**Background**

We supply a large pool-equipment manufacturer that sells through dealers and reopens our price every year. It wants a suction-side pool cleaner for private pools: a head that works its way over the floor by itself, drawn on by the filter pump the owner already has. Dirt goes down the hose to the pool's own filter. The manufacturer sells under two names and settles the split late.

**Goals**

- Work on a filter pump of 0.55 kW or more, at about 1.2 l/s and 0.3 bar of suction, with no other supply.
- Clean a strip at least 380 mm wide.
- Free itself from walls and corners.
- Pass leaves and debris up to 5 mm thick.
- Sink unaided and stay upright.
- Let the owner change the part that wears fastest in the water passage without tools.
- Cost at most EUR 25 ex works, without hose, with room to fall in later years.

**Constraints**

- 60,000 a year.
- At most 1.7 kg out of the water, without hose.
- The head, with the hose and anything carried on it removed, fits a carton of 500 x 500 x 260 mm inside.
- Up to 12 m of the customer's corrugated hose, 38 mm class: 42 mm outside, ribs at 4.8 mm, plain ends of 37.6 mm bore.
- Owners pull the head off the floor by its top or by the hose while the pump runs: 100 N either way.
- Vinyl liners, tile and concrete. The liner must not be scratched.
- Five seasons in chlorinated water and sun.
- A change of brand name must not touch the large tools.

**Design reasoning**

**What the pump gives**

At 0.3 bar and 1.2 l/s the water brings 30,000 Pa x 0.0012 m³/s = 36 W. If the flow is stopped suddenly, suction on the hose's 37.6 mm bore pulls with 0.03 N/mm² x 1,110 mm² = 33 N. The heaviest load is the owner's 100 N, at the top or along the hose.

**Turning flow into steps**

| Option | At the brief's limits | Verdict |
|---|---|---|
| Turbine, gears and driven feet | Blades need gaps over 5 mm; bearings and gears run in grit | Too many wearing pieces for EUR 25 |
| Hard flapper in a chamber | Few pieces, but a pivot in grit and a hard knock at each stroke | Second |
| Soft tube that sucks itself shut | No pivot; 12 mm clear at its waist | Chosen |

The tube's waist is eye-shaped, 29 x 12 mm and 232 mm² in area. At 1.2 l/s water runs there at 5.2 m/s, against 1.9 m/s in the 28 mm inlet. The pressure falls by (5.2² - 1.9²)/2 = 12 kPa and draws the 1.5 mm lips together. Water in the chamber round the tube is linked to the hose's suction through the gap between two pipes, and pulls the lips open again. Two hard struts keep the tube at its length.

**Leaning the tube**

The tube leans 47° from the floor. Each 33 N pull gives 33 x cos 47° = 23 N along the floor and 24 N upward, which loosens the sole's grip so that the head can hop. At 60° the forward share drops to 17 N, and the hose connector's end stands 302.5 x sin 60° = 262 mm high, too tall for the carton. At 47° the top is at 235 mm.

**A skirt that bends at walls**

A rigid skirt needs hinges to follow a wall. Two flexible polyurethane discs, 3 mm thick, bend by themselves. The wide one is 440 mm across and folds up behind; the leading one carries eleven fins, whose undersides form ramps. A single disc would do, but a worn fin would then scrap the full 440 mm piece.

A footpad of harder polyurethane clamps both discs under the foot with eight snap tabs. Its water slots are 6 mm high, the narrowest opening between the discs and the hose. The hard foot stays 18 mm above the floor.

**Sinking, but only just**

A float in the handle and a weight low on the leading side keep the head upright. A 4 mm steel plate over the foot's 152 cm² would weigh 0.48 kg and take the head to about 1.8 kg. The float lets a bar of 16 x 18 x 45 mm, 100 g, do the work. Sawn stainless bar needs no casting tool, which serves the price.

The hollow neck would hold air like a diving bell. A 3 mm hole and a groove of 4.5 x 1.2 mm let it out under the handle cover's edge.

**Letting the hose turn**

The tube, pipes and connector form one cassette that turns with the hose, so no running seal is needed. Its lower end runs in a plain bore in the foot, with about 0.35 mm of room all round. A pull on the hose goes through twelve 5 mm balls, 100/12 = 8.3 N each. A plain washer would rub with about 0.25 x 33 N x 23 mm = 0.2 N m in running, and the hose would tend to twist instead. A split washer takes the light load the other way.

A deflector 310 mm across clips between the hose's ribs. Its rim reaches 68 mm ahead of the fins, so it meets a wall first and turns along it.

**Opening it by hand**

A hand nut frees the cassette in a 30° turn. Two cowl teeth, 12 mm wide and 2.4 mm thick, hold it: 50 N / 29 mm² = 1.7 MPa in shear. A body split down the middle would cut through this collar, so the cowl carries it as an unbroken ring.

The connector snaps behind a bead on the outer pipe with two hooks that overlap it by 1.45 mm. Each hook rocks on a web whose root lies nearly in line with it, so a pull hardly levers it open. The hose's cuff locks with a 30° twist.

**Pieces and how they are made**

At 60,000 a year moulds pay for almost everything. Walls are mostly 2 to 3 mm, with about 1° of draft.

| Pieces | Material | Process and what it asks |
|---|---|---|
| Foot, shroud, keel, keel strap, cowl, handle bowl and cover, hand nut | ASA, for the sun | Injection moulding; slides for louvres, collar and bayonet |
| Nose and handle badges | ASA | Injection moulding; studs staked hot |
| Two discs, footpad | TPU | Injection moulding; openings let cores reach under barbs and post head |
| Diaphragm | TPE | Moulded over the struts' ends |
| Struts, chamber, inner pipe, two cage rings, deflector | PP | Injection moulding; the chamber's thread strips off its core |
| Outer pipe | ASA | Injection moulding in side-parting halves |
| Retaining and compression rings, thrust washer, quick connector | Acetal | Injection moulding |
| Hose cuff | HDPE | Moulded onto the hose's plain end |
| Float | Foam | Expanded in a mould |
| Ballast | Stainless steel 316 | Sawn, drilled, tapped |

The outer pipe is ASA like the body, at a slightly higher resin price than ABS: a short neck of it between nut and connector stands in the sun, and black only slows the sun's attack on ABS.

Separate badges let the brand change with two small tools. Bought parts are the acetal balls, the hose and stainless screws: twelve of 2.9 x 13 mm for the body, two of 4.2 x 16 mm for the handle and two M4 x 20 for the ballast. There are no cables; the hose is the only line.

**Putting it together**

1. Stake the nose badge to the foot. Screw ballast and strap to the keel, then the keel to the foot.
2. Add shroud, cowl, handle bowl, float and cover. Dowels, sockets, keys or, on the cover, a lip locate the body pieces before screwing.
3. Snap the discs on with the footpad.
4. Fix the diaphragm to the inner pipe with its retaining ring, push both into the chamber, add the compression ring and screw in the outer pipe with its bearing and nut.
5. Slide in the cassette and turn the nut. Fit connector, hose and deflector.

To change the diaphragm, the owner turns the nut back, draws out the cassette, unscrews the outer pipe, takes off the compression ring and pulls the diaphragm out with its inner pipe.

**Check against the brief**

| Target | Verdict |
|---|---|
| Works at 1.2 l/s and 0.3 bar, 12 m of hose | To be tested, once the pressure loss in the hose is worked out; about 3 % of the waist is expected to stay open when shut |
| Strip of 380 mm | The disc spans 440 mm; the width it cleans is to be tested |
| Frees itself from walls and corners | To be tested |
| Debris of 5 mm | To be tested: the 6 mm slots and 12 mm waist let it through, but it must first lift the discs' edge off the floor |
| Sinks, stays upright | To be tested; estimated weight in water 47 g with trapped air, 150 g flooded |
| Tool-free change of the wearing part | The cassette opens by hand; parting the diaphragm from its inner pipe and retaining ring by hand is to be tested |
| 1.7 kg | Met: 1.4 kg |
| Carton 500 x 500 x 260 mm | Met: 440 x 418 x 235 mm |
| Customer's hose | Met in bore, outside and rib pitch: cuff moulded to its plain end, deflector seated between its ribs. The two beads that key the cuff are assumed; the customer must confirm them |
| 100 N at handle or hose | To be tested; the collar's teeth carry little stress, but one handle screw may see about 200 N; its hold, and that of the connector's hooks and lugs at 50 N each, must be worked out |
| No scratches on a liner | Floor: met while the head stands upright, as only polyurethane touches it then. Walls: to be tested with the deflector's PP rim |
| Five seasons | To be tested; chlorine attacks acetal, and sun attacks unstabilised acetal, PP and HDPE, so the materials of all acetal pieces, deflector and cuff must be settled first |
| Brand change | Tools: met, two badges. Late split: open, as the nose badge is staked before the shroud covers its stud; the customer must say if that is late enough |
| 60,000 a year | Met in the choice of processes; tool capacity to be confirmed |
| EUR 25 | Not costed, nor is the room to fall; both need priced pieces and assembly before release. The valve without gears, the sawn ballast and the common body screw serve it |

These weak spots stay open:

- The weight in water is small, so trapped air matters; if the head floats, the ballast must grow.
- The connector's hooks have 0.3 mm of room past the bead against an estimated scatter of ±0.28 mm, so these moulds need close control, and the room must grow if measured pieces scatter more.
- Four of the footpad's barbs are hidden, which makes changing a disc harder than changing the diaphragm; a way to release them must be worked out.

design.py (build123d, millimetres) builds the pieces and their assembly, and ends with product, the parts list, where each made piece names the folder of its shop programs. Its other words: bodies: what moves as one, the first standing still; joins: how the copies of a body hold; joints: a tree, each at 0 in the pose drawn; holds_by: the pair that keeps a setting, or hand, or load; flexible: thin and springy; order: each copy with the way it comes from, and how far; show: about six seconds of the product at work; in_place: wound, tied or threaded where it sits; limbs: a latch, tab or flap that bends as part of its piece; yearly: how many are made in a year; spec: the ratings, loads, sizes and flows of such a product; lead: screwed in along its way. Part 1 of 2:

FILE: design.py
"""Suction-side pool cleaner with a pulsing diaphragm and two flexible discs.

The origin is where the tube's axis meets the floor. Pieces on the tube are drawn in its frame:
Z runs up the tube (a station, s) and Y rises square to it, toward the handle (v).
"""
import math
from bisect import bisect
from functools import cache
from itertools import accumulate

from build123d import *


LEAN = 47  # of the tube, from the floor
WALL = 2.4
DRAFT, PIN_DRAFT = 1, 0.6
SIDES = (1, -1)
UP_TUBE = Vector(0, math.cos(math.radians(LEAN)), math.sin(math.radians(LEAN)))
OFF_TUBE = Vector(0, -UP_TUBE.Z, UP_TUBE.Y)
TUBE = Plane(origin=(0, 0, 0), x_dir=(-1, 0, 0), z_dir=UP_TUBE).location
SLOPE, PIN_SLOPE = math.tan(math.radians(DRAFT)), math.tan(math.radians(PIN_DRAFT))

# Thread-forming screws, 2.9 mm, and their bosses
SCREW_D, SCREW_LONG = 2.9, 13
PILOT_D, CLEAR_D, HEAD_ROOM_D, BOSS_D, PILLAR_D = 2.4, 3.3, 6.4, 6.2, 10
LEAD_IN, LOCATING_PLAY = 0.4, 0.2  # of pilots, dowels and spigots, and the play of these in their holes
DOWEL_D, DOWEL_H = CLEAR_D - LOCATING_PLAY, 2.5  # moulded on, they hold a piece in line until it is screwed

# Discs. A ring of a dome is (half width, half length, centre y, height).
DISC_T, GROOVE_DEPTH, GROOVE_W = 3, 0.6, 1.6
BLUE_DOME = [(220, 200, 70, 3), (193, 160, 62, 5.8), (167, 121, 50, 10.3), (143, 87, 38, 14.9), (125, 64, 32, 16.5)]
GREY_DOME = [(186, 165, 60, 3), (172, 140, 55, 4), (156, 110, 48, 7.3), (138, 82, 38, 11.6), (122, 62, 32, 13.5)]
BLUE_EDGE = [  # half of the outline, run by run, from the middle of the front edge
    [(0, -160), (45, -161.5), (86, -167)], [(86, -167), (120, -152), (155, -129), (176, -108), (180, -97)],
    [(180, -97), (177, -76), (167, -53)], [(167, -53), (168, -49), (172, -50)], [(172, -50), (183, -68), (185, -93)], [(185, -93), (187, -94)],
    [(187, -94), (198, -74), (207, -55), (205, -45)], [(205, -45), (194, -26), (177, -7), (155, 8), (135, 14.5), (114, 12.5)],
    [(114, 12.5), (114, 16)], [(114, 16), (135, 18), (156, 12), (181, -5)], [(181, -5), (200, -18), (210, -42)], [(210, -42), (212, -43)],
    [(212, -43), (217, -22), (219, -4), (217, 4)], [(217, 4), (203, 22), (186, 36)], [(186, 36), (185, 40), (189, 41)],
    [(189, 41), (207, 29), (218, 8)], [(218, 8), (220, 7)], [(220, 7), (220, 30), (218, 50), (213, 61)], [(213, 61), (196, 76), (176, 85)],
    [(176, 85), (174, 88), (177, 90)], [(177, 90), (197, 83), (212, 64)], [(212, 64), (214, 63)],
    [(214, 63), (208, 90), (201, 108), (192, 117), (165, 129), (140, 136), (127, 134), (118, 126), (110, 110), (101, 92), (92, 72)],
    [(92, 72), (0, 72)]]
BLUE_HOLES = [(55, -107), (122, -60), (153, 11), (143, 91)]
HOLE_D, HOLE_RING_D, RAY_LENGTH = 5.5, 20, 26
BLUE_RAYS = [(25, 195), (55, 225), (85, 255), (115, 290)]  # directions, hole by hole
BLUE_LINES = [[(54, -116), (54, -138), (51, -160)], [(52, -98), (46, -84), (37, -73)], [(127, -68), (140, -98), (140, -138)],
              [(114, -55), (101, -46), (86, -41)], [(152, 91), (163, 90), (173, 88)], [(134, 90), (121, 85), (110, 75)]]
BLUE_LEAVES = [[(87, -163), (96, -141), (98, -121), (102, -121), (103, -143), (89, -163)],
               [(142, -137), (143, -112), (141, -89), (143, -89), (149, -111), (145, -135)]]
SLIT_END = (113, 14)
FIN_T, FIN_FAN, SCALLOP = 2.8, 4.8, 6
FINS = [(0, 213, 58, 38, 37), (34, 210, 58, 38, 36), (66, 202, 57, 37, 33), (97, 191, 52, 32, 28),
        (125, 175, 40, 25, 22), (152, 152, 17, 17, 15)]  # x, y at the edge, root, reach, height
GREY_SIDE = [(160, 133), (167, 104), (152, 62), (104, 34)]  # lies under the blue disc
GREY_HOLES = [(32, 152), (95, 121)]
GREY_SLITS = [((17, 112), (19, 131)), ((50, 108), (55, 128)), ((76, 113), (82, 129)), ((94, 97), (105, 112))]
GREY_LINES = [[(19, 131), (21, 146), (22, 162)], [(55, 128), (56.5, 138), (57, 148)], [(82, 129), (84, 136), (85, 143)],
              [(105, 112), (110, 125), (113, 139)], [(94, 97), (88, 91), (81, 86)]]
POST_Y, POST_W, POST_T, POST_TOP = 111, 22, 4, 29  # the post on which the keel rests out of the water
POST_HEAD = [(105, 31), (108, 37.5), (115, 42.5), (121, 41.5)]  # y, z: it stands through a slot in the keel strap
RAMP_X, RAMP = 24, [(73, 17), (83, 18.5), (91, 9.5)]  # two ribs behind the foot: y, z

# Foot
SOLE_Z, PLATE_T = BLUE_DOME[-1][3] + 1.5, 3
PLATE_Z = SOLE_Z + PLATE_T
FOOT_HALF, FOOT_FRONT, FOOT_CORNER, FOOT_BACK, LEDGE = 97, -19, 8, 68, 4
NOSE = [(20, -18, 0), (23, -14, 2.5), (27, -9.5, 4.5), (33, -6, 5.7), (42, -4.4, 6.3),
        (52, -4.1, 6.5), (66, -3.8, 6.7)]  # z, y in the middle, y at the ends
NOSE_HALF, NOSE_BACK, NOSE_END_BACK = 74, -1.2, 9.4
EYE_Z, EYE = 41, [(5, 43, 20), (-3, 39, 19), (-7.5, 31, 17.3), (-10.3, 21, 15), (-11.3, 14, 13.4)]  # y, half width, half height
NOSE_BADGE_D, NOSE_BADGE_Y = 24, -10.2
STUD_D, STUD_PLAY, STAKE_D, STAKE_H = 3, 0.15, 5, 1.5  # the badges' studs, and the heads that a hot tool makes of them
WINDOW_X, WINDOW_RIB_Y, WINDOW_END_Y = 79, 32, 58
PILLARS, PILLAR_Z, PILLAR_SOCKET = [(63, 20), (63, 52)], 33, 2.5  # the shroud's bosses stand in their sockets
MOUTH_HALF, MOUTH_Y, MOUTH_S, MOUTH_T = 26.5, (15, 66.4), 64, 4  # its housing, and the wall in which the cassette's nose runs
THROAT = (50, 38, 36)  # the opening in both discs: width, length, centre y
TONGUE_V, TONGUE_T, TONGUE_HALF, TONGUE_END = -31, 2.6, 19, 83  # carries the keel
KEEL_SCREW_X, KEEL_DOWEL_X, KEEL_SCREW_S = 12, 6, 77
PAD_HALF, PAD_WALL, PAD_SLOT = 90, 4, (14, 6)
PAD_TOP = GREY_DOME[-1][3] - DISC_T
TAB_Y, TAB_W, TAB_T, TAB_HEAD, TAB_BARB = (19, 46), 16, 4.5, 7.5, 1.8
INNER_TAB_X = 48.5  # four more tabs, whose barbs face the throat

# Shroud: y, its height at each of SHROUD_X, and its depth along z
SHROUD_X = (0, 24, 47, 72, 102)
SHROUD = [(-14, 62, 58.5, 48.5, 38.5, 36, 3), (0, 64.5, 62, 52.5, 41, 37, 3), (14, 64, 62, 54.5, 44.5, 37.5, 3), (40, 59, 58, 54.5, 47, 39, 3),
          (63, 65, 63.5, 59, 52, 43, 3.2), (80, 76, 74, 68, 56, 42, 3.8), (95, 93, 90, 79, 62, 44, 4.6), (107, 112, 106, 92, 72, 52, 5.4),
          (116, 128, 122, 107, 86, 65, 6), (124, 142, 136, 122, 102, 81, 6), (131, 152, 146, 133, 114, 94, 5.6), (140, 160, 154, 142, 124, 105, 5)]
SHROUD_EDGE = [[(0, -10.5), (40, -9), (72, -5.5)], [(72, -5.5), (89, 1), (96.5, 13)],
               [(96.5, 13), (96.5, 63)], [(96.5, 63), (46.5, 135)], [(46.5, 135), (44, 135)],
               [(44, 135), (45.2, 80), (45, 40)], [(45, 40), (41.5, 20), (33, 8), (19, 1), (0, -1.4)]]

# Cowl: s, half width, barrel's height, fullness, neck's height, neck's half width, how far the neck leans forward
COWL = [(44, 36, 36, 2.8, 0, 15, 0), (47, 39, 44, 2.8, 0, 15, 0), (53, 41, 48.5, 2.9, 0, 15, 0),
        (66, 42.5, 50, 3, 0, 15, 0), (90, 43.5, 51, 3, 0, 15, 0),
        (118, 43.5, 50.5, 2.9, 2, 15, 2), (138, 43.5, 49, 2.7, 8, 15, 5), (155, 43.5, 47, 2.5, 21, 15, 12), (170, 43, 44, 2.3, 41, 15, 24),
        (184, 42.5, 41, 2.1, 63, 15, 35), (198, 41.5, 39, 2, 73, 14.5, 28), (214, 39, 36, 2, 72, 14, 0)]
LOUVRE_FLOOR = [(50, 38, 42), (66, 40.5, 44), (90, 41.5, 45), (138, 41.5, 44.5), (170, 41, 41), (188, 40, 37)]  # s, half width, height
LOUVRE_FIRST, LOUVRE_PITCH, RIB_T, FLOOR_T = 61, 12.6, 2, 2
LOUVRES = [(8.5, 12), (8.5, 10), (8.5, 11), (8.5, 13), (8.5, 16), (9, 18), (10.5, 19), (13.5, 19),
           (16.5, 18), (19, 16)]  # x of the upper end, v of the lower
LOUVRE_TOP, LOUVRE_RAKE = 50, 6
COWL_EDGE = [(78, -10), (84, -2), (92, 3), (103, 7), (118, 10.5), (140, 13), (160, 11), (178, 6.5), (190, 2.5), (195, -3)]  # s, v
COWL_SCREW_X, COWL_SCREW_V, COWL_SEAT_T = 39.4, -2, 3  # two screws, along the tube, hold the cowl to the foot
COWL_DOWEL_V, COWL_CORING = -7.2, (3, 3.8)  # a dowel beside each screw; diameter and v of a hole that cores the wall
DECK = [(112, 175), (117.5, 164), (122, 155), (130, 143), (145, 128), (160, 115.5), (173.5, 106), (184.5, 97),
        (190.5, 89), (195.3, 79), (202.3, 57), (206, 32)]  # seam under the cover
COLLAR_S, COVER_S, COVER_SEAT_S, COVER_T = 195, 206, 207.5, 4
COLLAR_BORE, TOOTH_W, TOOTH_R = 62.6, 12, 29.4
VENT_D, VENT_V = 3, 76  # lets the air out of the neck
VENT_GROOVE_W, VENT_GROOVE_DEPTH = 4.5, 1.2
NECK_RECESS = [(25, 26), (18.6, 40), (14.8, 52), (11.6, 68)]  # x, v
COLLAR_SCREW_R, COLLAR_SCREW_ANGLE = 34.8, 42

# Handle: y, half width, bottom, top, widest line
BULB = [(-41.5, 4, 195, 200.6, 198.3), (-38, 14, 188, 204.5, 197.2), (-30, 24, 180.5, 208.5, 194.9),
        (-16, 31.5, 174, 212, 192.6), (2, 35.3, 171.5, 214, 193),
        (16, 34.8, 171, 214, 194.5), (30, 31.5, 172.5, 212, 196.9), (45, 25.5, 177.5, 208.5, 199.9),
        (56, 19.5, 185, 206.5, 201), (65, 14, 192.5, 204.5, 200)]
HANDLE_SCREW_Y, HANDLE_SEAT_Z, FLOAT_PARTING = -19, 195, 194
NECK_SCREWS = [(161, 93.6), (175, 89.4)]  # s, v of the heads
NECK_SCREW_D, NECK_SCREW_LONG, NECK_PILOT_D, NECK_CLEAR_D, NECK_BOSS_D = 4.2, 16, 3.4, 4.5, 8.4  # they carry the cleaner
NECK_SEAT, NECK_SEAT_T, NECK_KEY = 11, 3, 7  # the bowl's seats for them, and the neck's keys under these
COVER_WAIST = [(14.8, 56), (14.5, 66), (14.2, 78), (15.2, 90), (15.5, 100)]  # half width, y
BADGE_Y, BADGE_Z, BADGE_TILT, BADGE_SIZE, BADGE_T = -16, 208.6, 10, (34, 23, 30), 2.8  # rear width, front width, length
BEZEL = [(5.4, -5), (3.9, 1), (3.3, 2), (2.6, 2.4)]  # the rim round the badge: how far outside it, and above its seat
BADGE_STUD_X, BADGE_STUD_Y, BADGE_FLOOR_T = 9, 7, 2  # from the badge's middle

# Keel: s, half widths at KEEL_V, depth of its louvres
KEEL_V = (2, -22, -45, -82)
KEEL = [(54, 43, 35, 17, 6, 4), (90, 43, 37, 22, 8, 4.5), (128, 43, 37, 24, 10, 4.5), (164, 43, 36.5, 24, 10.5, 2.2), (200, 41.5, 35.5, 22.5, 10, 2)]
KEEL_EDGE = [(89, -11), (101, -13.5), (119, -16), (141, -16), (159, -12), (172, -4.5), (183, -1.5), (195, -5)]
KEEL_FLOOR = [(61, -37), (77, -42), (100, -46), (121, -47), (128, -52), (135, -63.5), (188, -72)]
KEEL_LOUVRES = [(80, -1, -38), (92.5, -1, -41), (105, -1, -43), (117.5, -1, -44), (130, -1, -48),
                (142.5, -1, -51), (155, -17, -53), (167.5, -36, -54)]  # s, from v, to v
STRAP = [(63, -43.5), (79, -52), (101, -61), (135, -70), (192, -79), (198, -68), (203, -54), (207, -42)]  # its outer face
STRAP_HALF = 12.5
STRAP_SEAT = -45.5  # of its front screw
STRAP_SLOT, STRAP_DOWELS = (90, 116, 4), [(141, -62.5), (165, -66)]  # from s, to s, width; s, v of the tips
BALLAST, BALLAST_S, BALLAST_V = (16, 18, 45), 165, -60
BALLAST_SCREWS, BALLAST_TAP_DEPTH = [(153, -69.5), (177, -73)], 12  # s, v of the head

# Stations along the tube
DIAPHRAGM_S, CHAMBER_S, INNER_PIPE_S, RETAINER_S, COMPRESSION_S, OUTER_PIPE_S = 54, 57, 154, 159, 176, 178
NUT_S, RACE_S, WASHER_S, CONNECTOR_S, CUFF_S, DEFLECTOR_S, HOSE_S = 190, 223, 231.3, 261, 281.5, 294, 305
CHAMBER_NOSE_D, CHAMBER_LENGTH = 42, 133
THREAD_D, THREAD_PITCH, THREAD_DEPTH, THREAD_LENGTH, THREAD_PLAY = 51.6, 4, 0.8, 12, 0.15  # a moulded closure thread
# The diaphragm between its round ends: z, half width and half height of the bore, how far its corners are drawn into folds, wall
WAIST_Z, WAIST, LIP_T, LIP_ROOT = 60, (29, 12), 1.5, 30
VALVE = [(16, 14, 14, 0, 2.8), (24, 13.9, 12.7, 0.05, 2.5), (34, 14, 9.6, 0.25, 1.9), (45, 14.4, 6.6, 0.5, LIP_T),
         *((WAIST_Z + z, WAIST[0] / 2, WAIST[1] / 2, 0.6, LIP_T) for z in (-6, 6)),
         (80, 13.6, 8.6, 0.35, 2), (88, 13.1, 11.2, 0.1, 2.6), (96, 12.8, 12.8, 0, 3)]
LIP_STRIPS = {"": (-6, 6, 10), " left": (-12, -6, 6), " right": (6, 12, 6)}  # from x, to x, and the degrees that bring a lip to the other there
STIFFENER, STIFFENER_Y, STIFFENER_Z = (5, 2, 76), 15.2, 57  # a side piece: width, thickness, length; its inner face and middle
BED_W, BED_R, BED_DEPTH = 8, 18.5, 9  # the rubber round each of its ends
RING_T, RING_GRIP = 1.5, 0.2  # of the compression ring, and how much closer its fingers stand than the pipe that they grip
INNER_PIPE_D, JOURNAL_D, SPIGOT_D, SPIGOT_LENGTH, WASHER_GROOVE = 27.5, 39, 35.5, 12.5, 0.8
BALL_D, BALL_CIRCLE, BALLS, CAGE_T, CAGE_HOOK_R, CAGE_HOOK_W = 5, 23.4, 12, 1.5, 25.7, 2
NUT_D, NUT_SKIRT, NUT_TOP, FLUTES, NUT_TURN = 78, 20.2, 53, 12, 30
NUT_BORE, NUT_END, BAYONET_PLAY = 55.4, 0.6, 0.05
PIPE_SHOULDER_R = NUT_BORE / 2 - 0.5  # of the outer pipe, where it seats on the chamber
FINGER_H, FINGER_GAP, FINGER_BUMP = 2.4, 1.5, 0.8  # the nut's detents
CLIP_X, CLIP_T, CLIP_PIVOT_Z, HOOK_R, LUG_D, LUG_Z, CUFF_TURN = 25.5, 3.6, 16.5, 18.05, 5, 29, 30
PIPE_BEAD_T, HOOK_PLAY = 1.6, 0.3  # the outer pipe's bead, and the room that a hook has past it when the connector is home
CONNECTOR_WAIST_R, WEB_W, WEB = 17.8, 12, [(19.2, 1.3), (21.4, 2.3), (24, 3.9), (25.8, 5.4)]  # a clip's web: x, thickness
CONNECTOR_RIBS = [(4.5, 2), (7.5, 9), (15, 13)]  # x at the foot and at the top
CUFF_BORE, CUFF_LUG_Z, CUFF_GRIP = 38.3, LUG_Z - (CUFF_S - CONNECTOR_S), 13.8
HOSE_D, HOSE_PITCH, HOSE_RIBS, HOSE_WALL = 42, 4.8, 48, 0.8  # pool hose of the 38 mm (1.5 in) class
HOSE_DEPTH, HOSE_RIB_R = 3.5, (1.2, 0.9)  # of its grooves; radii of rib and groove
HOSE_PLAIN, HOSE_END_BORE, HOSE_END_WALL = 17, 37.6, 1.4  # its plain end, which lies in the cuff
HOSE_END = HOSE_PLAIN + 2.2  # from its end to the first groove
HOSE_GRAMS = 43
DEFLECTOR_D, RIM_H, HUB_D, HUB_Z, HUB_GAP, ARMS = 310, 8.5, 48, (24.8, 68), 33, 3
HUB_BEAD_Z, HUB_BEAD_R = HOSE_S + HOSE_END + 6 * HOSE_PITCH - DEFLECTOR_S, 19.6
ARM_TOP = [(20, 68), (50, 66), (74, 60), (98, 49.5), (124, 32), (151.5, 5.5)]  # r, z
ARM_UNDER = [(20, 65.4), (49.7, 63.4), (73.2, 57.5), (96.8, 47.2), (122.4, 30), (149.3, 3)]
ARM_PLAN = [(17, 17), (35, 13), (60, 11.5), (100, 13.5), (125, 17.5), (139, 22.5), (144.5, 30), (145.5, 38)]  # r, half width
SWIVEL_POSE, DEFLECTOR_POSE = 15, 128  # about the tube
BLUE_FOLD, GREY_FOLD = (-60, 9), (140, 4)  # y, z of the lines where the discs bend up at a wall


def eased(rows, count, over):
    """Rows at even steps on curves through the given ones that never overshoot; over: the columns that measure a step."""
    steps = [math.dist([a[i] for i in over], [b[i] for i in over]) for a, b in zip(rows, rows[1:])]
    rates = [[(v - u) / h for u, v in zip(a, b)] for a, b, h in zip(rows, rows[1:], steps)]
    slopes = [rates[0], *([2 * p * q / (p + q) if p * q > 0 else 0 for p, q in zip(a, b)] for a, b in zip(rates, rates[1:])), rates[-1]]
    out = []
    for i in range(count):
        s, k = i * sum(steps) / (count - 1), 0
        while k < len(steps) - 1 and s > steps[k]:
            s, k = s - steps[k], k + 1
        t, h = s / steps[k], steps[k]
        out.append([(1 + 2 * t) * (1 - t) ** 2 * a + t * (1 - t) ** 2 * h * p + t * t * (3 - 2 * t) * b + t * t * (t - 1) * h * q
                    for a, b, p, q in zip(rows[k], rows[k + 1], slopes[k], slopes[k + 1])])
    return out


def bow(point, fullness, count, way):
    """Half a superellipse as one spline. point(across, up) places its unit form; it leaves along way and comes back against it."""
    turns = [k * math.pi / 600 for k in range(601)]
    fine = [Vector(point(math.copysign(abs(math.cos(t)) ** (2 / fullness), math.cos(t)), round(math.sin(t), 12) ** (2 / fullness))) for t in turns]
    run = [0, *accumulate((b - a).length for a, b in zip(fine, fine[1:]))]
    spots = [(bisect(run, s := run[-1] * k / count) - 1, s) for k in range(1, count)]
    points = [fine[0], *(fine[i] + (fine[i + 1] - fine[i]) * ((s - run[i]) / (run[i + 1] - run[i])) for i, s in spots), fine[-1]]
    step = Vector(way) * (run[-1] / count)
    return Edge.make_spline(points, [step, -step], parameters=list(range(count + 1)), scale=False)


def chain(*runs):
    """A closed outline: each run of points is a line or a spline, and straight lines close the gaps."""
    edges = [Edge.make_line(*run) if len(run) == 2 else Edge.make_spline([Vector(p) for p in run]) for run in runs if len(run) > 1]
    gaps = [(Vector(a[-1]), Vector(b[0])) for a, b in zip(runs, runs[1:] + runs[:1])]
    return Wire(edges + [Edge.make_line(a, b) for a, b in gaps if (a - b).length > 1e-6])


def corners(*points):
    return [[p] for p in points]


def both_sides(runs):
    """The runs of half an outline, with their mirror image."""
    return [*runs, *([(-x, y) for x, y in run[::-1]] for run in runs[::-1])]


def across(*runs, half=120):
    """A side outline in (s, v), drawn right across the tube."""
    return Solid.extrude(Face(Plane.ZY.offset(-half) * chain(*runs)), Plane.ZY.z_dir * 2 * half)


def inset(points, by):
    """An open row of points, moved to its left."""
    ways = [(Vector(points[min(k + 1, len(points) - 1)]) - Vector(points[max(k - 1, 0)])).normalized() for k in range(len(points))]
    return [(a - way.Y * by, b + way.X * by) for (a, b), way in zip(points, ways)]


def turned(*runs):
    """A profile in (r, z), revolved about Z."""
    return Solid.revolve(Face(Plane.XZ * chain(*runs)), 360, Axis.Z)


def peg(d, start, way, length, draft=DRAFT):
    """A round boss or core pin, d across at its start, that narrows along way."""
    return Solid.make_cone(d / 2, d / 2 - length * math.tan(math.radians(draft)), length, Plane(origin=start, z_dir=way))


def pilot(start, way, depth, d=PILOT_D):
    """A cored hole, d across behind the lead-in at its mouth, that narrows along way."""
    r = d / 2
    hole = turned(*corners((0, 0), (r + LEAD_IN, 0), (r, LEAD_IN), (r - depth * PIN_SLOPE, depth), (0, depth)))
    return hole.moved(Plane(origin=start, z_dir=way).location)


def dowel(tip, back, length, d=DOWEL_D):
    """A locating pin, d across behind the lead-in at its tip, that widens toward its root."""
    r = d / 2
    pin = turned(*corners((0, 0), (r - LEAD_IN, 0), (r, LEAD_IN), (r + length * PIN_SLOPE, length), (0, length)))
    return pin.moved(Plane(origin=tip, z_dir=back).location)


def drafted(points, low, high, draft=DRAFT):
    """A wall or rib on a polygon that narrows from z = low to z = high."""
    face = Face(Wire.make_polygon([(x, y, low) for x, y in points]))
    if face.normal_at().Z * (high - low) < 0:
        face = Face(Wire.make_polygon([(x, y, low) for x, y in points[::-1]]))
    return Solid.extrude_taper(face, (0, 0, high - low), draft)


def blade(plane, thick, *runs, draft=0.7):
    """A rib on an outline in an upright plane; it is thick across at the plane's X axis, and thins upward."""
    top = thick / 2 - 80 * math.tan(math.radians(draft))
    wedge = Solid.extrude(Face(Plane.ZY.offset(-200) * chain(*corners((-thick / 2, 0), (thick / 2, 0), (top, 80), (-top, 80)))), Plane.ZY.z_dir * 400)
    return (Solid.extrude(Face(Plane.XY.offset(-thick) * chain(*runs)), (0, 0, 2 * thick)) & wedge).moved(plane.location)


def rectangle(x0, x1, y0, y1):
    return [(x0, y0), (x1, y0), (x1, y1), (x0, y1)]


# ---------------------------------------------------------------- discs and footpad
def dome(rings, lift=0.0):
    """All that lies under a disc's upper face, raised by lift."""
    ovals = [Wire([Edge.make_spline([Vector(a * math.sin(t), y + b * math.cos(t), z + lift) for t in (k * math.pi / 8 for k in range(16))],
                                    periodic=True, parameters=list(range(17)))])
             for a, b, y, z in rings]
    floor = Solid.make_box(640, 640, 60, Plane(origin=(-320, -290, rings[0][3] + lift - 60)))
    return floor.fuse(Solid.make_loft(ovals))


def foot_plan(grow=0.0, half=FOOT_HALF):
    """The foot's outline: a bowed front, straight sides and back."""
    with BuildSketch() as plan:
        with BuildLine():
            front = ThreePointArc((-half - grow, FOOT_CORNER - grow * 0.6), (0, FOOT_FRONT - grow), (half + grow, FOOT_CORNER - grow * 0.6))
            Polyline(front @ 1, (half + grow, FOOT_BACK + grow * 0.9), (-half - grow, FOOT_BACK + grow * 0.9), front @ 0)
        make_face()
        fillet(plan.vertices(), 3 + abs(grow))
    return plan.sketch


def tabs():
    """For each of the footpad's tabs: x of the face under its barb, y, and the way along x that the barb points."""
    return [(side * x, y, side * way) for x, way in ((PAD_HALF, 1), (INNER_TAB_X, -1)) for side in SIDES for y in TAB_Y]


def tab_slots():
    wide = TAB_T + TAB_BARB + 0.5
    with BuildSketch() as slots:
        with Locations(*[(x + way * (0.2 - wide / 2), y) for x, y, way in tabs()]):
            Rectangle(wide, TAB_W + 0.4)
    return slots.sketch


def barb_windows():
    """Under each inner barb, the footpad's deck is open for the core"""
    return [drafted(rectangle(x, x + way * (TAB_BARB + 0.6), y - TAB_W / 2 - 0.3, y + TAB_W / 2 + 0.3), PAD_TOP + 0.5, PAD_TOP - DISC_T - 0.5, -0.1)
            for x, y, way in tabs() if abs(x) == INNER_TAB_X]


def throat():
    with BuildSketch() as opening:
        with Locations((0, THROAT[2])):
            RectangleRounded(THROAT[0], THROAT[1], 8)
    return opening.sketch


def blue_grooves():
    """Rings and rays round the holes, and the lines along which the disc folds."""
    with BuildSketch() as lines:
        for (x, y), rays in zip(BLUE_HOLES, BLUE_RAYS):
            with Locations((x, y)):
                Circle(HOLE_RING_D / 2 + 0.5)
            for angle in rays:
                with Locations(Location((x, y), angle) * Pos(RAY_LENGTH / 2 + 2, 0)):
                    SlotOverall(RAY_LENGTH - 4, GROOVE_W)
        for line in BLUE_LINES:
            SlotArc(Edge.make_three_point_arc(*line), GROOVE_W * 1.25)
        with Locations(*[BLUE_LINES[k][-1] for k in (1, 3, 5)]):
            Circle(2.4)
        with Locations(*BLUE_HOLES):
            Circle(HOLE_RING_D / 2 - 0.7, mode=Mode.SUBTRACT)
        for leaf in BLUE_LEAVES:
            add(Face(chain(leaf[:3], leaf[3:])))
        mirror(about=Plane.YZ)
    return lines.sketch


def make_blue_disc():
    with BuildPart() as cuts:
        extrude(blue_grooves(), SOLE_Z, dir=(0, 0, 1))
        add(dome(BLUE_DOME, -GROOVE_DEPTH), mode=Mode.SUBTRACT)
    with BuildPart() as disc:
        with BuildSketch(Plane.XY.offset(-1)):
            add(Face(chain(*both_sides(BLUE_EDGE))))
            with Locations(*[(side * x, y) for side in SIDES for x, y in (*BLUE_HOLES, SLIT_END)]):
                Circle(HOLE_D / 2, mode=Mode.SUBTRACT)
        extrude(amount=SOLE_Z + 1, dir=(0, 0, 1))
        add(dome(BLUE_DOME), mode=Mode.INTERSECT)
        add(dome(BLUE_DOME, -DISC_T), mode=Mode.SUBTRACT)
        add(cuts.part, mode=Mode.SUBTRACT)
        extrude(Pos(0, 0, SOLE_Z) * foot_plan(LEDGE), -2)  # the land under the foot
        extrude(throat(), SOLE_Z, mode=Mode.SUBTRACT)
        extrude(tab_slots(), SOLE_Z, mode=Mode.SUBTRACT)
    return disc.part


def fin_planes():
    """For each fin: its plane, with the origin on the disc's edge and X outward, and its sizes."""
    for k, (x, y, *sizes) in enumerate(FINS):
        for side in SIDES[:1 + bool(k)]:
            out = Vector(0, 1, 0).rotate(Axis.Z, -side * k * FIN_FAN)
            yield Plane(origin=(side * x, y, 0), x_dir=out, z_dir=out.cross(Vector(0, 0, 1))), *sizes


def fin_underside(reach, high):
    return [(reach, high - 3), (reach * 0.66, high * 0.42), (-1, 0.4)]


def post_head_underside():
    """From the head's tip back to the post, and down a rib on it: y, z."""
    return [(POST_HEAD[-1][0], POST_HEAD[-1][1] - 2), (POST_Y + 1.5, POST_TOP + 2), (POST_Y + 1, 1)]


def make_finned_disc():
    edge = [Vector(x, y) for x, y, *_ in FINS]
    shoulder = Vector(FIN_T * 0.7, 0)
    scallops = [[tuple(p)[:2] for p in (a + shoulder, (a + b) / 2 + (b - a).normalized().rotate(Axis.Z, -90) * SCALLOP * 0.6, b - shoulder)]
                for a, b in zip(edge, edge[1:])]
    last = tuple(edge[-1] + shoulder)[:2]
    hidden = corners((FOOT_HALF - 2, 24), (FOOT_HALF - 2, FOOT_CORNER + 1))
    with BuildPart() as ribs:
        for plane, root, reach, high in fin_planes():
            add(blade(plane, FIN_T, [(-root, 3.6), (-root * 0.4, 4 + high * 0.2), (reach * 0.3, high * 0.66), (reach - 4, high - 0.5)],
                      [(reach - 4, high - 0.5), (reach - 1.2, high - 0.6), (reach, high - 3)], fin_underside(reach, high), [(-root, 0.4)]))
        for side in SIDES:  # gussets of the post
            add(blade(Plane.YZ.offset(side * (POST_W / 2 - 2.2)), FIN_T,
                      *corners((POST_Y - 21, 1), (POST_Y - 2, 1), (POST_Y - 2, POST_TOP - 2), (POST_Y - 7, POST_TOP - 3.5), (POST_Y - 20.5, 11.5))))
            add(blade(Plane.YZ.offset(side * RAMP_X), FIN_T, *corners((RAMP[0][0] - 0.3, 1), (RAMP[-1][0] + 0.2, 1), *RAMP[::-1])))
        add(blade(Plane.YZ, FIN_T + 0.6, POST_HEAD, *corners(*post_head_underside(), (POST_HEAD[0][0] - 0.6, 1))))
    with BuildPart() as grooves:
        with BuildSketch():
            for line in GREY_LINES:
                SlotArc(Edge.make_three_point_arc(*line), GROOVE_W)
            mirror(about=Plane.YZ)
        extrude(amount=SOLE_Z, dir=(0, 0, 1))
        add(dome(GREY_DOME, -GROOVE_DEPTH), mode=Mode.SUBTRACT)
    with BuildPart() as disc:
        with BuildSketch(Plane.XY.offset(-1)):
            add(Face(chain(*both_sides([*scallops, [last, *GREY_SIDE], *hidden,
                                        [(FOOT_HALF - 2, FOOT_CORNER + 1), (50, FOOT_FRONT + 9), (0, FOOT_FRONT + 3)]]))))
            with Locations(*[(side * x, y) for side in SIDES for x, y in GREY_HOLES]):
                Circle(HOLE_D / 2, mode=Mode.SUBTRACT)
            for side in SIDES:
                for (x0, y0), (x1, y1) in GREY_SLITS:
                    SlotCenterPoint((side * (x0 + x1) / 2, (y0 + y1) / 2), (side * x1, y1), 2.2, mode=Mode.SUBTRACT)
            Polygon(*rectangle(-FIN_T, FIN_T, POST_Y + 0.7, POST_HEAD[-1][0] + 1), align=None, mode=Mode.SUBTRACT)  # for a core
        extrude(amount=SOLE_Z, dir=(0, 0, 1))
        add(dome(GREY_DOME), mode=Mode.INTERSECT)
        add(grooves.part, mode=Mode.SUBTRACT)
        add(ribs.part)
        add(drafted(rectangle(-POST_W / 2, POST_W / 2, POST_Y - POST_T, POST_Y), 1, POST_TOP))
        add(dome(GREY_DOME, -DISC_T), mode=Mode.SUBTRACT)
        extrude(throat(), SOLE_Z, mode=Mode.SUBTRACT)
        extrude(tab_slots(), SOLE_Z, mode=Mode.SUBTRACT)
    return disc.part


def make_footpad():
    """Hard polyurethane, 55 Shore D. It carries the cleaner and holds both discs under the foot; water comes in through its slots.
    Its eight tabs stand so close that the discs' pull hardly bends it between them, so their barbs stay over the ledges."""
    inward = FOOT_HALF - PAD_HALF
    with BuildPart() as pad:
        extrude(Pos(0, 0, PAD_TOP) * foot_plan(-inward), -PAD_TOP, taper=DRAFT)
        extrude(foot_plan(-inward - PAD_WALL), PAD_TOP - DISC_T, taper=DRAFT, mode=Mode.SUBTRACT)
        extrude(throat(), PAD_TOP, mode=Mode.SUBTRACT)
        with BuildSketch(Plane.XZ):
            with GridLocations(28, 1, 5, 1):
                Trapezoid(PAD_SLOT[0] + 4, PAD_SLOT[1] * 2, 80)
        extrude(amount=FOOT_BACK, both=True, mode=Mode.SUBTRACT)
        with BuildSketch(Plane.YZ):
            with Locations((WINDOW_RIB_Y, 0)):
                Trapezoid(PAD_SLOT[0] + 4, PAD_SLOT[1] * 2, 80)
        extrude(amount=FOOT_HALF, both=True, mode=Mode.SUBTRACT)
        add(barb_windows(), mode=Mode.SUBTRACT)
        barb, root = 0.2 + TAB_BARB, PAD_TOP - 1
        for x, y, way in tabs():
            add(blade(Plane(origin=(x, y, 0), x_dir=(way, 0, 0), z_dir=(0, -way, 0)), TAB_W + 0.2,
                      *corners((-TAB_T, root), (-0.15, root), (0, PLATE_Z), (barb, PLATE_Z)),
                      [(barb - 0.1, PLATE_Z + 3), (0.1, PLATE_Z + 6), (-2, PLATE_Z + TAB_HEAD)],
                      [(-3, PLATE_Z + TAB_HEAD)], [(0.3 - TAB_T, PLATE_Z + TAB_HEAD - 1.2)]))
    return pad.part


# ---------------------------------------------------------------- shroud and foot
@cache
def shroud_under(depth=0.0, drop=0.0):
    """All that lies under the shroud's upper face (depth 0) or lower face (depth 1), less drop."""
    sections = []
    for y, *heights, thick in eased(SHROUD, 18, over=(0, 3)):
        half = [(x, y, z - depth * thick - drop) for x, z in zip(SHROUD_X, heights)]
        points = [Vector(-x, y, z) for x, y, z in half[:0:-1]] + [Vector(p) for p in half]
        top = Edge.make_spline(points, parameters=[p.X for p in points])
        base = [points[-1], (SHROUD_X[-1], y, -20 - depth), (-SHROUD_X[-1], y, -20 - depth), points[0]]
        sections.append(Wire([top, *(Edge.make_line(a, b) for a, b in zip(base, base[1:]))]))
    return Solid.make_loft(sections)


def shroud_bosses():
    return [(side * x, y) for side in SIDES for x, y in PILLARS]


def shroud_plan():
    """The shroud's outline, drawn up with draft."""
    def outline(z, by):
        runs = [inset(run, by) for run in SHROUD_EDGE]
        meets = [(0, runs[0][0][1]), *(((a[-1][0] + b[0][0]) / 2, (a[-1][1] + b[0][1]) / 2) for a, b in zip(runs, runs[1:])), (0, runs[-1][-1][1])]
        runs = [[a, *run[1:-1], b] for run, a, b in zip(runs, meets, meets[1:])]
        front, opening = ([(-x, y) for x, y in runs[0][:0:-1]] + runs[0]), (runs[-1] + [(-x, y) for x, y in runs[-1][-2::-1]])
        sides = both_sides(runs[1:-1])
        return Pos(0, 0, z) * chain(front, *sides[:5], opening, *sides[5:])
    return Solid.make_loft([outline(28, 0), outline(145, 1.3)], ruled=True)


def make_shroud():
    with BuildPart() as posts:
        add([dowel((x, y, PILLAR_Z), (0, 0, 1), 30, BOSS_D) for x, y in shroud_bosses()])
        for side in SIDES:  # a rib under each wing
            add(blade(Plane(origin=(side * 47.2, 72, 60), x_dir=(0, 0.66, 0.75), z_dir=(-1, 0, 0)), 2.6,
                      [(2, 0.2), (14, 8), (30, 13), (48, 14), (66, 9.5), (84, 0.2)], draft=1.3))
        add(shroud_under(0.5), mode=Mode.INTERSECT)
    with BuildPart() as shroud:
        add(shroud_plan())
        add(shroud_under(), mode=Mode.INTERSECT)
        add(shroud_under(1), mode=Mode.SUBTRACT)
        add(posts.part)
        add([pilot((x, y, PILLAR_Z), (0, 0, 1), 12) for x, y in shroud_bosses()], mode=Mode.SUBTRACT)
    return shroud.part


def nose(rows, back):
    """The nose wall, or the room under its skirt: bowed sections at the heights of rows."""
    def section(z, middle, end, half):
        lean = (z - PLATE_Z) * SLOPE * 0.9
        return Wire([Edge.make_three_point_arc((-half, end, z), (0, middle, z), (half, end, z)),
                     Edge.make_line((half, end, z), (half, back[1] - lean, z)),
                     Edge.make_three_point_arc((half, back[1] - lean, z), (0, back[0] - lean, z), (-half, back[1] - lean, z)),
                     Edge.make_line((-half, back[1] - lean, z), (-half, end, z))])
    return Solid.make_loft([section(z, middle, end, back[2] - z * SLOPE) for z, middle, end in eased(rows, 9, over=(0, 1))])


def mouth_housing(wall=0.0, face=0.0):
    """An arch over the cassette's nose on upright walls, closed by a face square to the tube; with wall, the room inside."""
    half, low = MOUTH_HALF - wall, SOLE_Z + (-1 if wall else 1)
    with BuildPart() as housing:
        with BuildSketch(Plane(TUBE)):
            Circle(half)
            Polygon((half, 0), (-half, 0), (-half - 1.3, -70), (half + 1.3, -70), align=None)
        extrude(amount=MOUTH_S - face)
        add(drafted(rectangle(-50, 50, MOUTH_Y[0] + wall, MOUTH_Y[1] - wall), low, 80), mode=Mode.INTERSECT)
    return housing.part


def cowl_seat(side, wall=0.0):
    """A wedge on which one side of the cowl stands; with wall, the room inside, where the driver reaches the screw."""
    half, top = HEAD_ROOM_D / 2 + 0.6 + WALL - wall, COWL_SCREW_V + HEAD_ROOM_D / 2 + WALL - wall
    face = MOUTH_S - COWL_SEAT_T * wall / WALL
    block = drafted(rectangle(side * COWL_SCREW_X - half, side * COWL_SCREW_X + half, 10 + wall, 60.5 - wall), SOLE_Z + (-1 if wall else 1), 60)
    return block & across(*corners((0, top), (face, top), (face, -70), (0, -70))).moved(TUBE)


def make_foot():
    with BuildPart() as walls:
        add(nose(NOSE, (NOSE_BACK, NOSE_END_BACK, NOSE_HALF)))
        with BuildPart() as eye:
            add(Solid.make_loft([Wire([Edge.make_ellipse(a, c, Plane(origin=(0, y, EYE_Z), x_dir=(1, 0, 0), z_dir=(0, 1, 0)))]) for y, a, c in EYE]))
            add(nose([(z, -30, -20) for z in (19, 40, 66)], (NOSE_BACK - 1.2, NOSE_END_BACK - 1.2, NOSE_HALF)), mode=Mode.INTERSECT)
        for side in SIDES:  # the frames of the side windows
            for x0, x1, y0, y1 in ((WINDOW_X, WINDOW_X + 3, 2, FOOT_BACK - 1.5), (NOSE_HALF - 3, FOOT_HALF - 3, FOOT_CORNER - 0.6, FOOT_CORNER + 2.2),
                                   (WINDOW_X + 1, WINDOW_X + 8, WINDOW_RIB_Y - 1, WINDOW_RIB_Y + 1.6), (WINDOW_X + 1, WINDOW_X + 7, 3, 5),
                                   (FOOT_HALF - 4, FOOT_HALF - 1, WINDOW_END_Y, FOOT_BACK - 2),
                                   (COWL_SCREW_X + 7.4, FOOT_HALF - 2, FOOT_BACK - 3.6, FOOT_BACK - 0.5)):
                add(drafted(rectangle(side * x0, side * x1, y0, y1), PLATE_Z - 1, 62, 0.6))
        add(shroud_under(1, 0.3), mode=Mode.INTERSECT)
    with BuildPart() as tongue:
        with BuildSketch(Plane.XZ.offset(-TONGUE_V)) as plan:
            Polygon(*rectangle(-TONGUE_HALF, TONGUE_HALF, MOUTH_S - 2, TONGUE_END), align=None)
            fillet(plan.vertices().group_by(Axis.Y)[-1], 5)
        extrude(amount=-TONGUE_T)
    with BuildPart() as bores:  # for the cassette's nose, and square ones for the screws and dowels of cowl and keel
        bore = CHAMBER_NOSE_D / 2 + 0.4
        add(turned(*corners((0, MOUTH_S - MOUTH_T - 1), (bore, MOUTH_S - MOUTH_T - 1), (bore, MOUTH_S - 0.8), (bore + 0.8, MOUTH_S), (0, MOUTH_S))))
        with BuildSketch(Plane.XY.offset(MOUTH_S)):
            with Locations(*[(side * COWL_SCREW_X, v) for side in SIDES for v in (COWL_SCREW_V, COWL_DOWEL_V)]):
                Rectangle(CLEAR_D, CLEAR_D)
        extrude(amount=-COWL_SEAT_T - 1)
        with BuildSketch(Plane.XZ.offset(-TONGUE_V)):
            with Locations(*[(side * x, KEEL_SCREW_S) for side in SIDES for x in (KEEL_SCREW_X, KEEL_DOWEL_X)]):
                Rectangle(CLEAR_D, CLEAR_D)
        extrude(amount=-TONGUE_T)
    with BuildPart() as foot:
        with BuildSketch(Plane.XY.offset(SOLE_Z)):
            add(foot_plan())
            Polygon(*rectangle(-MOUTH_HALF - 2, MOUTH_HALF + 2, MOUTH_Y[1] + 0.05, FOOT_BACK + 1),
                    align=None, mode=Mode.SUBTRACT)  # room for the keel's tip
        extrude(amount=PLATE_T)
        add([walls.part, mouth_housing(), tongue.part.moved(TUBE), *(cowl_seat(side) for side in SIDES)])
        add([peg(PILLAR_D + 0.6, (x, y, PLATE_Z - 1), (0, 0, 1), PILLAR_Z + PILLAR_SOCKET - PLATE_Z + 1) for x, y in shroud_bosses()])
        add([mouth_housing(WALL, MOUTH_T), bores.part.moved(TUBE), *(cowl_seat(side, WALL) for side in SIDES)], mode=Mode.SUBTRACT)
        add(nose([(SOLE_Z - 1, -15.5, 0.1), (PLATE_Z, -13, 2.7), (25, -8.6, 4.4), (28.5, -5.9, 5.1)], (NOSE_BACK - WALL, 6.4, 71)),
            mode=Mode.SUBTRACT)  # cores the skirt
        with BuildPart(mode=Mode.SUBTRACT):  # and the eye
            add(nose([(SOLE_Z + 1, -8.5, -3), (EYE_Z, -8, -2.6), (EYE_Z + 15, -7.6, -2.3)], (NOSE_BACK - WALL - 0.3, -1.4, 35)))
            with BuildSketch(Plane.XZ):
                add(Face(chain([(34, SOLE_Z), (33.5, EYE_Z)],
                               [(33.5, EYE_Z), (29, EYE_Z + 8), (0, EYE_Z + 14), (-29, EYE_Z + 8), (-33.5, EYE_Z)], [(-34, SOLE_Z)])))
            extrude(amount=12, mode=Mode.INTERSECT)
        for x, y in shroud_bosses():
            add([peg(HEAD_ROOM_D + 0.4, (x, y, SOLE_Z), (0, 0, 1), PILLAR_Z - SOLE_Z - WALL),
                 peg(CLEAR_D, (x, y, PILLAR_Z - 4), (0, 0, 1), 5, PIN_DRAFT),
                 pilot((x, y, PILLAR_Z + PILLAR_SOCKET), (0, 0, -1), PILLAR_SOCKET, BOSS_D + LOCATING_PLAY + 0.05)], mode=Mode.SUBTRACT)
        add([peg(NOSE_BADGE_D + 0.4, (0, NOSE_BADGE_Y, EYE_Z), (0, -1, 0), 3, -DRAFT),
             peg(STUD_D + STUD_PLAY + 0.1, (0, NOSE_BADGE_Y, EYE_Z), (0, 1, 0), 10, PIN_DRAFT)], mode=Mode.SUBTRACT)
        extrude(tab_slots(), PLATE_Z, mode=Mode.SUBTRACT)
    return foot.part


def stud(grip, staked):
    """A stud along -Z through walls that are grip thick: with its head, or as moulded, when the same plastic stands proud."""
    r, head = STUD_D / 2, STAKE_D / 2
    tip = r - grip * PIN_SLOPE
    if staked:
        return turned(*corners((0, 0.5), (r, 0.5), (r, 0), (tip, -grip), (head, -grip),
                               (head - STAKE_H * 0.6, -grip - STAKE_H), (0, -grip - STAKE_H)))
    proud = (head - STAKE_H * 0.3) ** 2 * STAKE_H / (tip - 0.03) ** 2
    return turned(*corners((0, 0.5), (r, 0.5), (r, 0), (tip, -grip), (tip - 0.05, -grip - proud), (0, -grip - proud)))


def make_nose_badge(staked=True):
    r = NOSE_BADGE_D / 2
    with BuildPart() as badge:
        add(turned(*corners((0, 0), (r, 0)), [(r, 1.5), (r * 0.6, 2.15), (0, 2.4)]))
        add(stud(NOSE_BACK - (EYE_Z - STAKE_D / 2 - PLATE_Z) * SLOPE * 0.9 - NOSE_BADGE_Y, staked))
    return badge.part


# ---------------------------------------------------------------- cowl and handle
def cowl_loft(rows, count, below=0):
    """A barrel, with a neck rising from it, through rows like those of COWL. below: a room inside, which runs on so far down and widens."""
    def section(s, half, high, fullness, neck, neck_half, lean):
        def point(x, up):
            bell = 1 / (1 + (x * half / neck_half) ** 4)
            return x * half, up * (high + neck * bell), s - lean * up * bell
        top = bow(point, fullness, 22 if count > 8 else 10, (0, 1, 0))
        if not below:
            return Wire([top, bow(lambda x, up: (-x * half, -up * half, s), 2, 12, (0, -1, 0))])
        base = [(-half, 0, s), (-half - below * SLOPE, -below, s), (half + below * SLOPE, -below, s), (half, 0, s)]
        return Wire([top, *(Edge.make_line(a, b) for a, b in zip(base, base[1:]))])
    return Solid.make_loft([section(*row) for row in eased(rows, count, over=(0, 2, 4, 6))])


@cache
def cowl_skin():
    return cowl_loft(COWL, 22)


def louvre_floor(wall=0.0):
    rows = [(s - wall / 2, half - wall, high - wall, 2.3 - 0.3 * (s > 150), 0, 15, 0) for s, half, high in LOUVRE_FLOOR]
    return cowl_loft(rows, 6, below=46)

def under_deck(lift=0.0):
    """All that lies under the seam between cowl and cover, raised by lift."""
    line = [*inset(DECK, lift)[:-1], (COVER_S + lift, DECK[-1][1])]
    return across(line, *corners((COVER_S + lift, -70), (0, -70), (0, line[0][1])))


def under_collar():
    """The room between the cowl's front wall and the collar's lower face; both lean by the draft."""
    return across(*corners((COWL[0][0] + 0.5, -100), (COLLAR_S + 100 * SLOPE, -100),
                           (COLLAR_S - 130 * SLOPE, 130), (COWL[0][0] + 0.5 + 230 * SLOPE, 130)))


@cache
def cowl_room():
    rows = [(s + WALL * (s < 50) - 1.5 * (s < 45), half - WALL, high - WALL, n, neck, k - WALL, lean - min(WALL, lean / 5))
            for s, half, high, n, neck, k, lean in COWL]
    spine = [(LOUVRE_FIRST + k * LOUVRE_PITCH, LOUVRES[k][0] - FLOOR_T - 0.6) for k in (4, 6, 7, 8, 9)]
    first, last = LOUVRE_FIRST - LOUVRE_PITCH / 2 - 1.2, spine[-1][0] + LOUVRE_PITCH / 2 + 1.2
    half = [(60, 30), (60, first), (spine[0][1], first), *((x, s) for s, x in spine), (spine[-1][1], last), (60, last), (60, 220)]
    def plan(v, grow):
        points = [(x + grow, s + grow * ((s == first) - (s == last))) for x, s in half]
        return Wire.make_polygon([(x, v, s) for x, s in points] + [(-x, v, s) for x, s in points[::-1]])
    with BuildPart() as room:
        add(cowl_loft(rows, 22, below=52))
        add(Solid.make_loft([plan(-60, 1.1), plan(130, -0.9)], ruled=True), mode=Mode.INTERSECT)
        add(louvre_floor(FLOOR_T))
        add(across(*corners((140, 75), (148.2, 75), (149.1, 80), (149.7, 110), (140, 110))),
            mode=Mode.SUBTRACT)  # the neck's throat, which a core must leave
        add(under_deck(-WALL), mode=Mode.INTERSECT)
        add(under_collar(), mode=Mode.INTERSECT)
    return room.part


def slot(plane, length, start_w, end_w):
    """A louvre's outline: round at the plane's origin, and widening along X."""
    a, b = start_w / 2, end_w / 2
    end = Edge.make_line((length, -b), (length, b))
    return plane * Wire([Edge.make_three_point_arc((a, a), (0, 0), (a, -a)), Edge.make_line((a, -a), end @ 0), end, Edge.make_line(end @ 1, (a, a))])


def cowl_louvres():
    with BuildPart() as cuts:
        for k, (x, low) in enumerate(LOUVRES):
            s, wide = LOUVRE_FIRST + k * LOUVRE_PITCH, LOUVRE_PITCH - RIB_T
            out = Vector(0, 1, 0).rotate(Axis.Z, -LOUVRE_RAKE)
            plane = Plane(origin=(x, LOUVRE_TOP, s), x_dir=out.rotate(Axis.Z, -90), z_dir=out)
            cut = Solid.extrude(Face(slot(plane.offset(-50), 60, wide - 1.2, wide + 0.4)), out * 85)
            add(cut.split(Plane(origin=(44, low, 0), z_dir=(0.1, 1, 0))))
        mirror(about=Plane.YZ)
        add(louvre_floor(), mode=Mode.SUBTRACT)
    return cuts.part


def bulb_loft(rows, fullness=(2.2, 2.3), opens=1):
    """A body along y through rows like those of BULB. Its flat ends have draft: it opens upward (1) or downward (-1)."""
    def section(y, half, low, high, mid):
        rise = Vector(0, opens * SLOPE * (y - middle) / (rows[-1][0] - middle), 1)
        return Wire([bow(lambda x, up: Vector(x * half, y, mid) + rise * up * (high - mid), fullness[0], 12, rise),
                     bow(lambda x, up: Vector(-x * half, y, mid) + rise * up * (low - mid), fullness[1], 12, -rise)])
    middle = (rows[0][0] + rows[-1][0]) / 2
    return Solid.make_loft([section(*row) for row in eased(rows, 18, over=(0, 1))])


def bulb_room(wall, top=None):
    """The bulb's rows, wall further in (top: at its crown)."""
    shares = [(1, 0.3, 0.2, 0.2), (0.8, 0.6, 0.6, 0.6), (0.5, 0.9, 0.9, 1), *[(0, 1, 1, 1)] * 4,
              (0, 1.1, 1.15, 1), (0, 1.15, 1.25, 1), (-1, 0.6, 0.6, 0.8)]
    return [(y + wall * a, half - wall * b, low + wall * c, high - (top or wall) * d, mid)
            for (y, half, low, high, mid), (a, b, c, d) in zip(BULB, shares)]


def collar_screws():
    """Where the screws stand that hold cover and cowl to the keel: x, v."""
    return [tuple(Vector(0, -COLLAR_SCREW_R).rotate(Axis.Z, side * COLLAR_SCREW_ANGLE))[:2] for side in SIDES]


def neck_keys(play=0.0):
    """On the neck's saddle, one round each screw: square behind, and upright in front. With play, their notches in the bowl"""
    half, high = (NECK_KEY + play) / 2, 5
    front = high * math.tan(math.radians(LEAN + DRAFT))
    with BuildPart() as key:
        with BuildSketch(Plane.XZ.offset(NECK_SEAT_T)):
            Rectangle(2 * half, 2 * half)
        with BuildSketch(Plane.XZ.offset(NECK_SEAT_T + high)):
            Polygon(*rectangle(-half - high * SLOPE, half + high * SLOPE, -half - front, half + high * SLOPE), align=None)
        loft(ruled=True)
    return [key.part.moved(Pos(0, v, s)) for s, v in NECK_SCREWS]


def vent_groove(grow=0.0):
    """Leads the air from the neck's vent and recess to both flanks. It leaves under the cover's overhang, so that the cleaner sinks"""
    half, flank = VENT_GROOVE_W / 2 + grow, NECK_RECESS[0][0]
    side = [(half, NECK_RECESS[-1][1] - half), (half, VENT_V - half), (flank, VENT_V - half), (flank, VENT_V + half)]
    tee = drafted([*side, *((-x, v) for x, v in side[::-1])], COVER_S, COLLAR_S - WALL)
    return tee - under_deck(-VENT_GROOVE_DEPTH - grow)


def make_cowl():
    from_floor = TUBE.inverse()
    front = corners((30, 190), (30, 36.3), (COWL[0][0] + 0.05, 36.3), (COWL[0][0] + 0.17, 28), (47, 28), (MOUTH_S, 6), (MOUTH_S, COWL_EDGE[0][1]))
    boss = COWL_SCREW_X - BOSS_D / 2
    with BuildPart() as room:
        add(cowl_room())
        add(bulb_loft(BULB).moved(from_floor * Pos(0, 1.5, -2.2)), mode=Mode.SUBTRACT)
        add([peg(NECK_BOSS_D, (0, v - NECK_SCREW_LONG - 1, s), (0, 1, 0), NECK_SCREW_LONG, -DRAFT) for s, v in NECK_SCREWS], mode=Mode.SUBTRACT)
        for side in SIDES:  # thicker walls for the foot's screws
            add(drafted(rectangle(side * (boss + 0.2), side * 50, -MOUTH_S - SCREW_LONG - 1, 6 - MOUTH_S), -12, 36, -0.7).rotate(Axis.X, -90),
                mode=Mode.SUBTRACT)
    with BuildPart() as cowl:
        add(cowl_skin())
        add(under_deck(), mode=Mode.INTERSECT)
        add(bulb_loft(BULB).moved(from_floor), mode=Mode.SUBTRACT)  # the saddle for the handle
        add(room.part, mode=Mode.SUBTRACT)
        add(across(*front, COWL_EDGE[:-1] + [(COLLAR_S + 3 * SLOPE, -3)], *corners((COLLAR_S + 60 * SLOPE, -60), (230, -60), (230, 190))),
            mode=Mode.INTERSECT)
        # the collar: a recess over its flange, and the bore with two teeth for the nut's bayonet
        add([peg(76.4, (0, 0, COLLAR_S + WALL), (0, 0, 1), 12, -DRAFT),
             drafted([*NECK_RECESS, *((-x, v) for x, v in NECK_RECESS[::-1])], COVER_S + 2, COLLAR_S + WALL)], mode=Mode.SUBTRACT)
        with BuildSketch(Plane.XY.offset(COLLAR_S - 2)):
            Circle(COLLAR_BORE / 2)
            Rectangle(COLLAR_BORE + 2, TOOTH_W, mode=Mode.SUBTRACT)
            Circle(TOOTH_R)
            for x, v in collar_screws():
                SlotCenterPoint((x * 0.93, v * 0.93), (x, v), BOSS_D + 0.5)
        extrude(amount=WALL + 4, mode=Mode.SUBTRACT)
        add([key.cut(room.part) for key in neck_keys()])
        add([pilot((0, v - NECK_SEAT_T, s), (0, -1, 0), NECK_SCREW_LONG - 1, NECK_PILOT_D + 0.06) for s, v in NECK_SCREWS], mode=Mode.SUBTRACT)
        for side in SIDES:
            x, depth = side * COWL_SCREW_X, SCREW_LONG - 0.6
            add(dowel((x, COWL_DOWEL_V, MOUTH_S - DOWEL_H), (0, 0, 1), DOWEL_H + 0.5))
            add([pilot((x, COWL_SCREW_V, MOUTH_S), (0, 0, 1), depth, PILOT_D + 0.06),
                 peg(COWL_CORING[0], (x, COWL_CORING[1], MOUTH_S), (0, 0, 1), depth, PIN_DRAFT)], mode=Mode.SUBTRACT)
        add(peg(VENT_D, (0, VENT_V, COLLAR_S + 4), (0, 0, -1), 8, PIN_DRAFT), mode=Mode.SUBTRACT)
        add(vent_groove(), mode=Mode.SUBTRACT)
        add(cowl_louvres(), mode=Mode.SUBTRACT)
    return cowl.part


def neck_holes(grow=0.0):
    """Square holes through the bowl's seats, which the screws' heads cover all round"""
    wide = NECK_CLEAR_D + grow
    return [Pos(0, v - NECK_SEAT_T / 2, s) * Solid.make_box(wide, NECK_SEAT_T, wide, Plane(origin=(-wide / 2, -NECK_SEAT_T / 2, -wide / 2)))
            for s, v in NECK_SCREWS]


def make_handle_bowl():
    half, ((s0, v0), (s1, v1)) = NECK_SEAT / 2, NECK_SCREWS
    with BuildPart() as room:
        add(bulb_loft(bulb_room(WALL)))
        add(peg(PILLAR_D + 1, (0, HANDLE_SCREW_Y, 170), (0, 0, 1), HANDLE_SEAT_Z - 170), mode=Mode.SUBTRACT)  # for the cover's screw
        with BuildPart(mode=Mode.SUBTRACT):  # two steps, the seats of the screws that hold it to the neck
            add(across(*corners((s0 - 20, v0), (s0 + half, v0), (s1 - half, v1), (s1 + 20, v1), (s1 + 20, v1 - 20), (s0 - 20, v1 - 20))).moved(TUBE))
            add(drafted(rectangle(-half - 0.4, half + 0.4, 0, (UP_TUBE * (s1 + half) + OFF_TUBE * v1).Y + 2), 170, 200), mode=Mode.INTERSECT)
            add(bulb_loft(bulb_room(WALL / 2)), mode=Mode.INTERSECT)
    with BuildPart() as bowl:
        add(bulb_loft(BULB))
        add(room.part, mode=Mode.SUBTRACT)
        add(under_deck().moved(TUBE).fuse(peg(PILLAR_D + 2, (0, HANDLE_SCREW_Y, 185), (0, 0, 1), 12)), mode=Mode.INTERSECT)
        add([hole.moved(TUBE) for hole in (*neck_keys(LOCATING_PLAY), *neck_holes())], mode=Mode.SUBTRACT)
        add([peg(HEAD_ROOM_D + 0.6, (0, HANDLE_SCREW_Y, 170), (0, 0, 1), HANDLE_SEAT_Z - WALL - 170),
             peg(CLEAR_D, (0, HANDLE_SCREW_Y, HANDLE_SEAT_Z - 4), (0, 0, 1), 5, PIN_DRAFT)], mode=Mode.SUBTRACT)
    return bowl.part


def badge_outline(grow, lift):
    """The handle badge's outline, lift above its seat."""
    rear, front, length = BADGE_SIZE
    with BuildSketch() as plan:
        Polygon((-front / 2 - grow, -length / 2 - grow), (front / 2 + grow, -length / 2 - grow),
                (rear / 2 + grow, length / 2 + grow), (-rear / 2 - grow, length / 2 + grow), align=None)
        fillet(plan.vertices(), 5 + grow)
    return Pos(0, BADGE_Y, BADGE_Z + lift) * Rot(BADGE_TILT, 0, 0) * plan.face().outer_wire()


def badge_studs():
    return [(side * BADGE_STUD_X, BADGE_Y + BADGE_STUD_Y, BADGE_Z + BADGE_STUD_Y * math.tan(math.radians(BADGE_TILT))) for side in SIDES]


def on_deck(low, high):
    return (under_deck(high) - under_deck(low)).moved(TUBE)


def cover_plan():
    """A ring under the nut, a waist up the neck and a rim round the bulb, before they are cut to the cover's thickness."""
    with BuildPart() as plan:
        add(cowl_skin().moved(TUBE))
        add(drafted(rectangle(-60, 60, BULB[-1][0] + 5, 260), 60, 260, 0.01), mode=Mode.INTERSECT)
        add(bulb_loft(BULB, (3.2, 2.3), -1))
        add(Solid.make_loft([Pos(0, 0, z) * chain(*both_sides([[(x + (200 - z) * SLOPE, y) for x, y in COVER_WAIST]])) for z in (170, 210)],
                            ruled=True))
    return plan.part
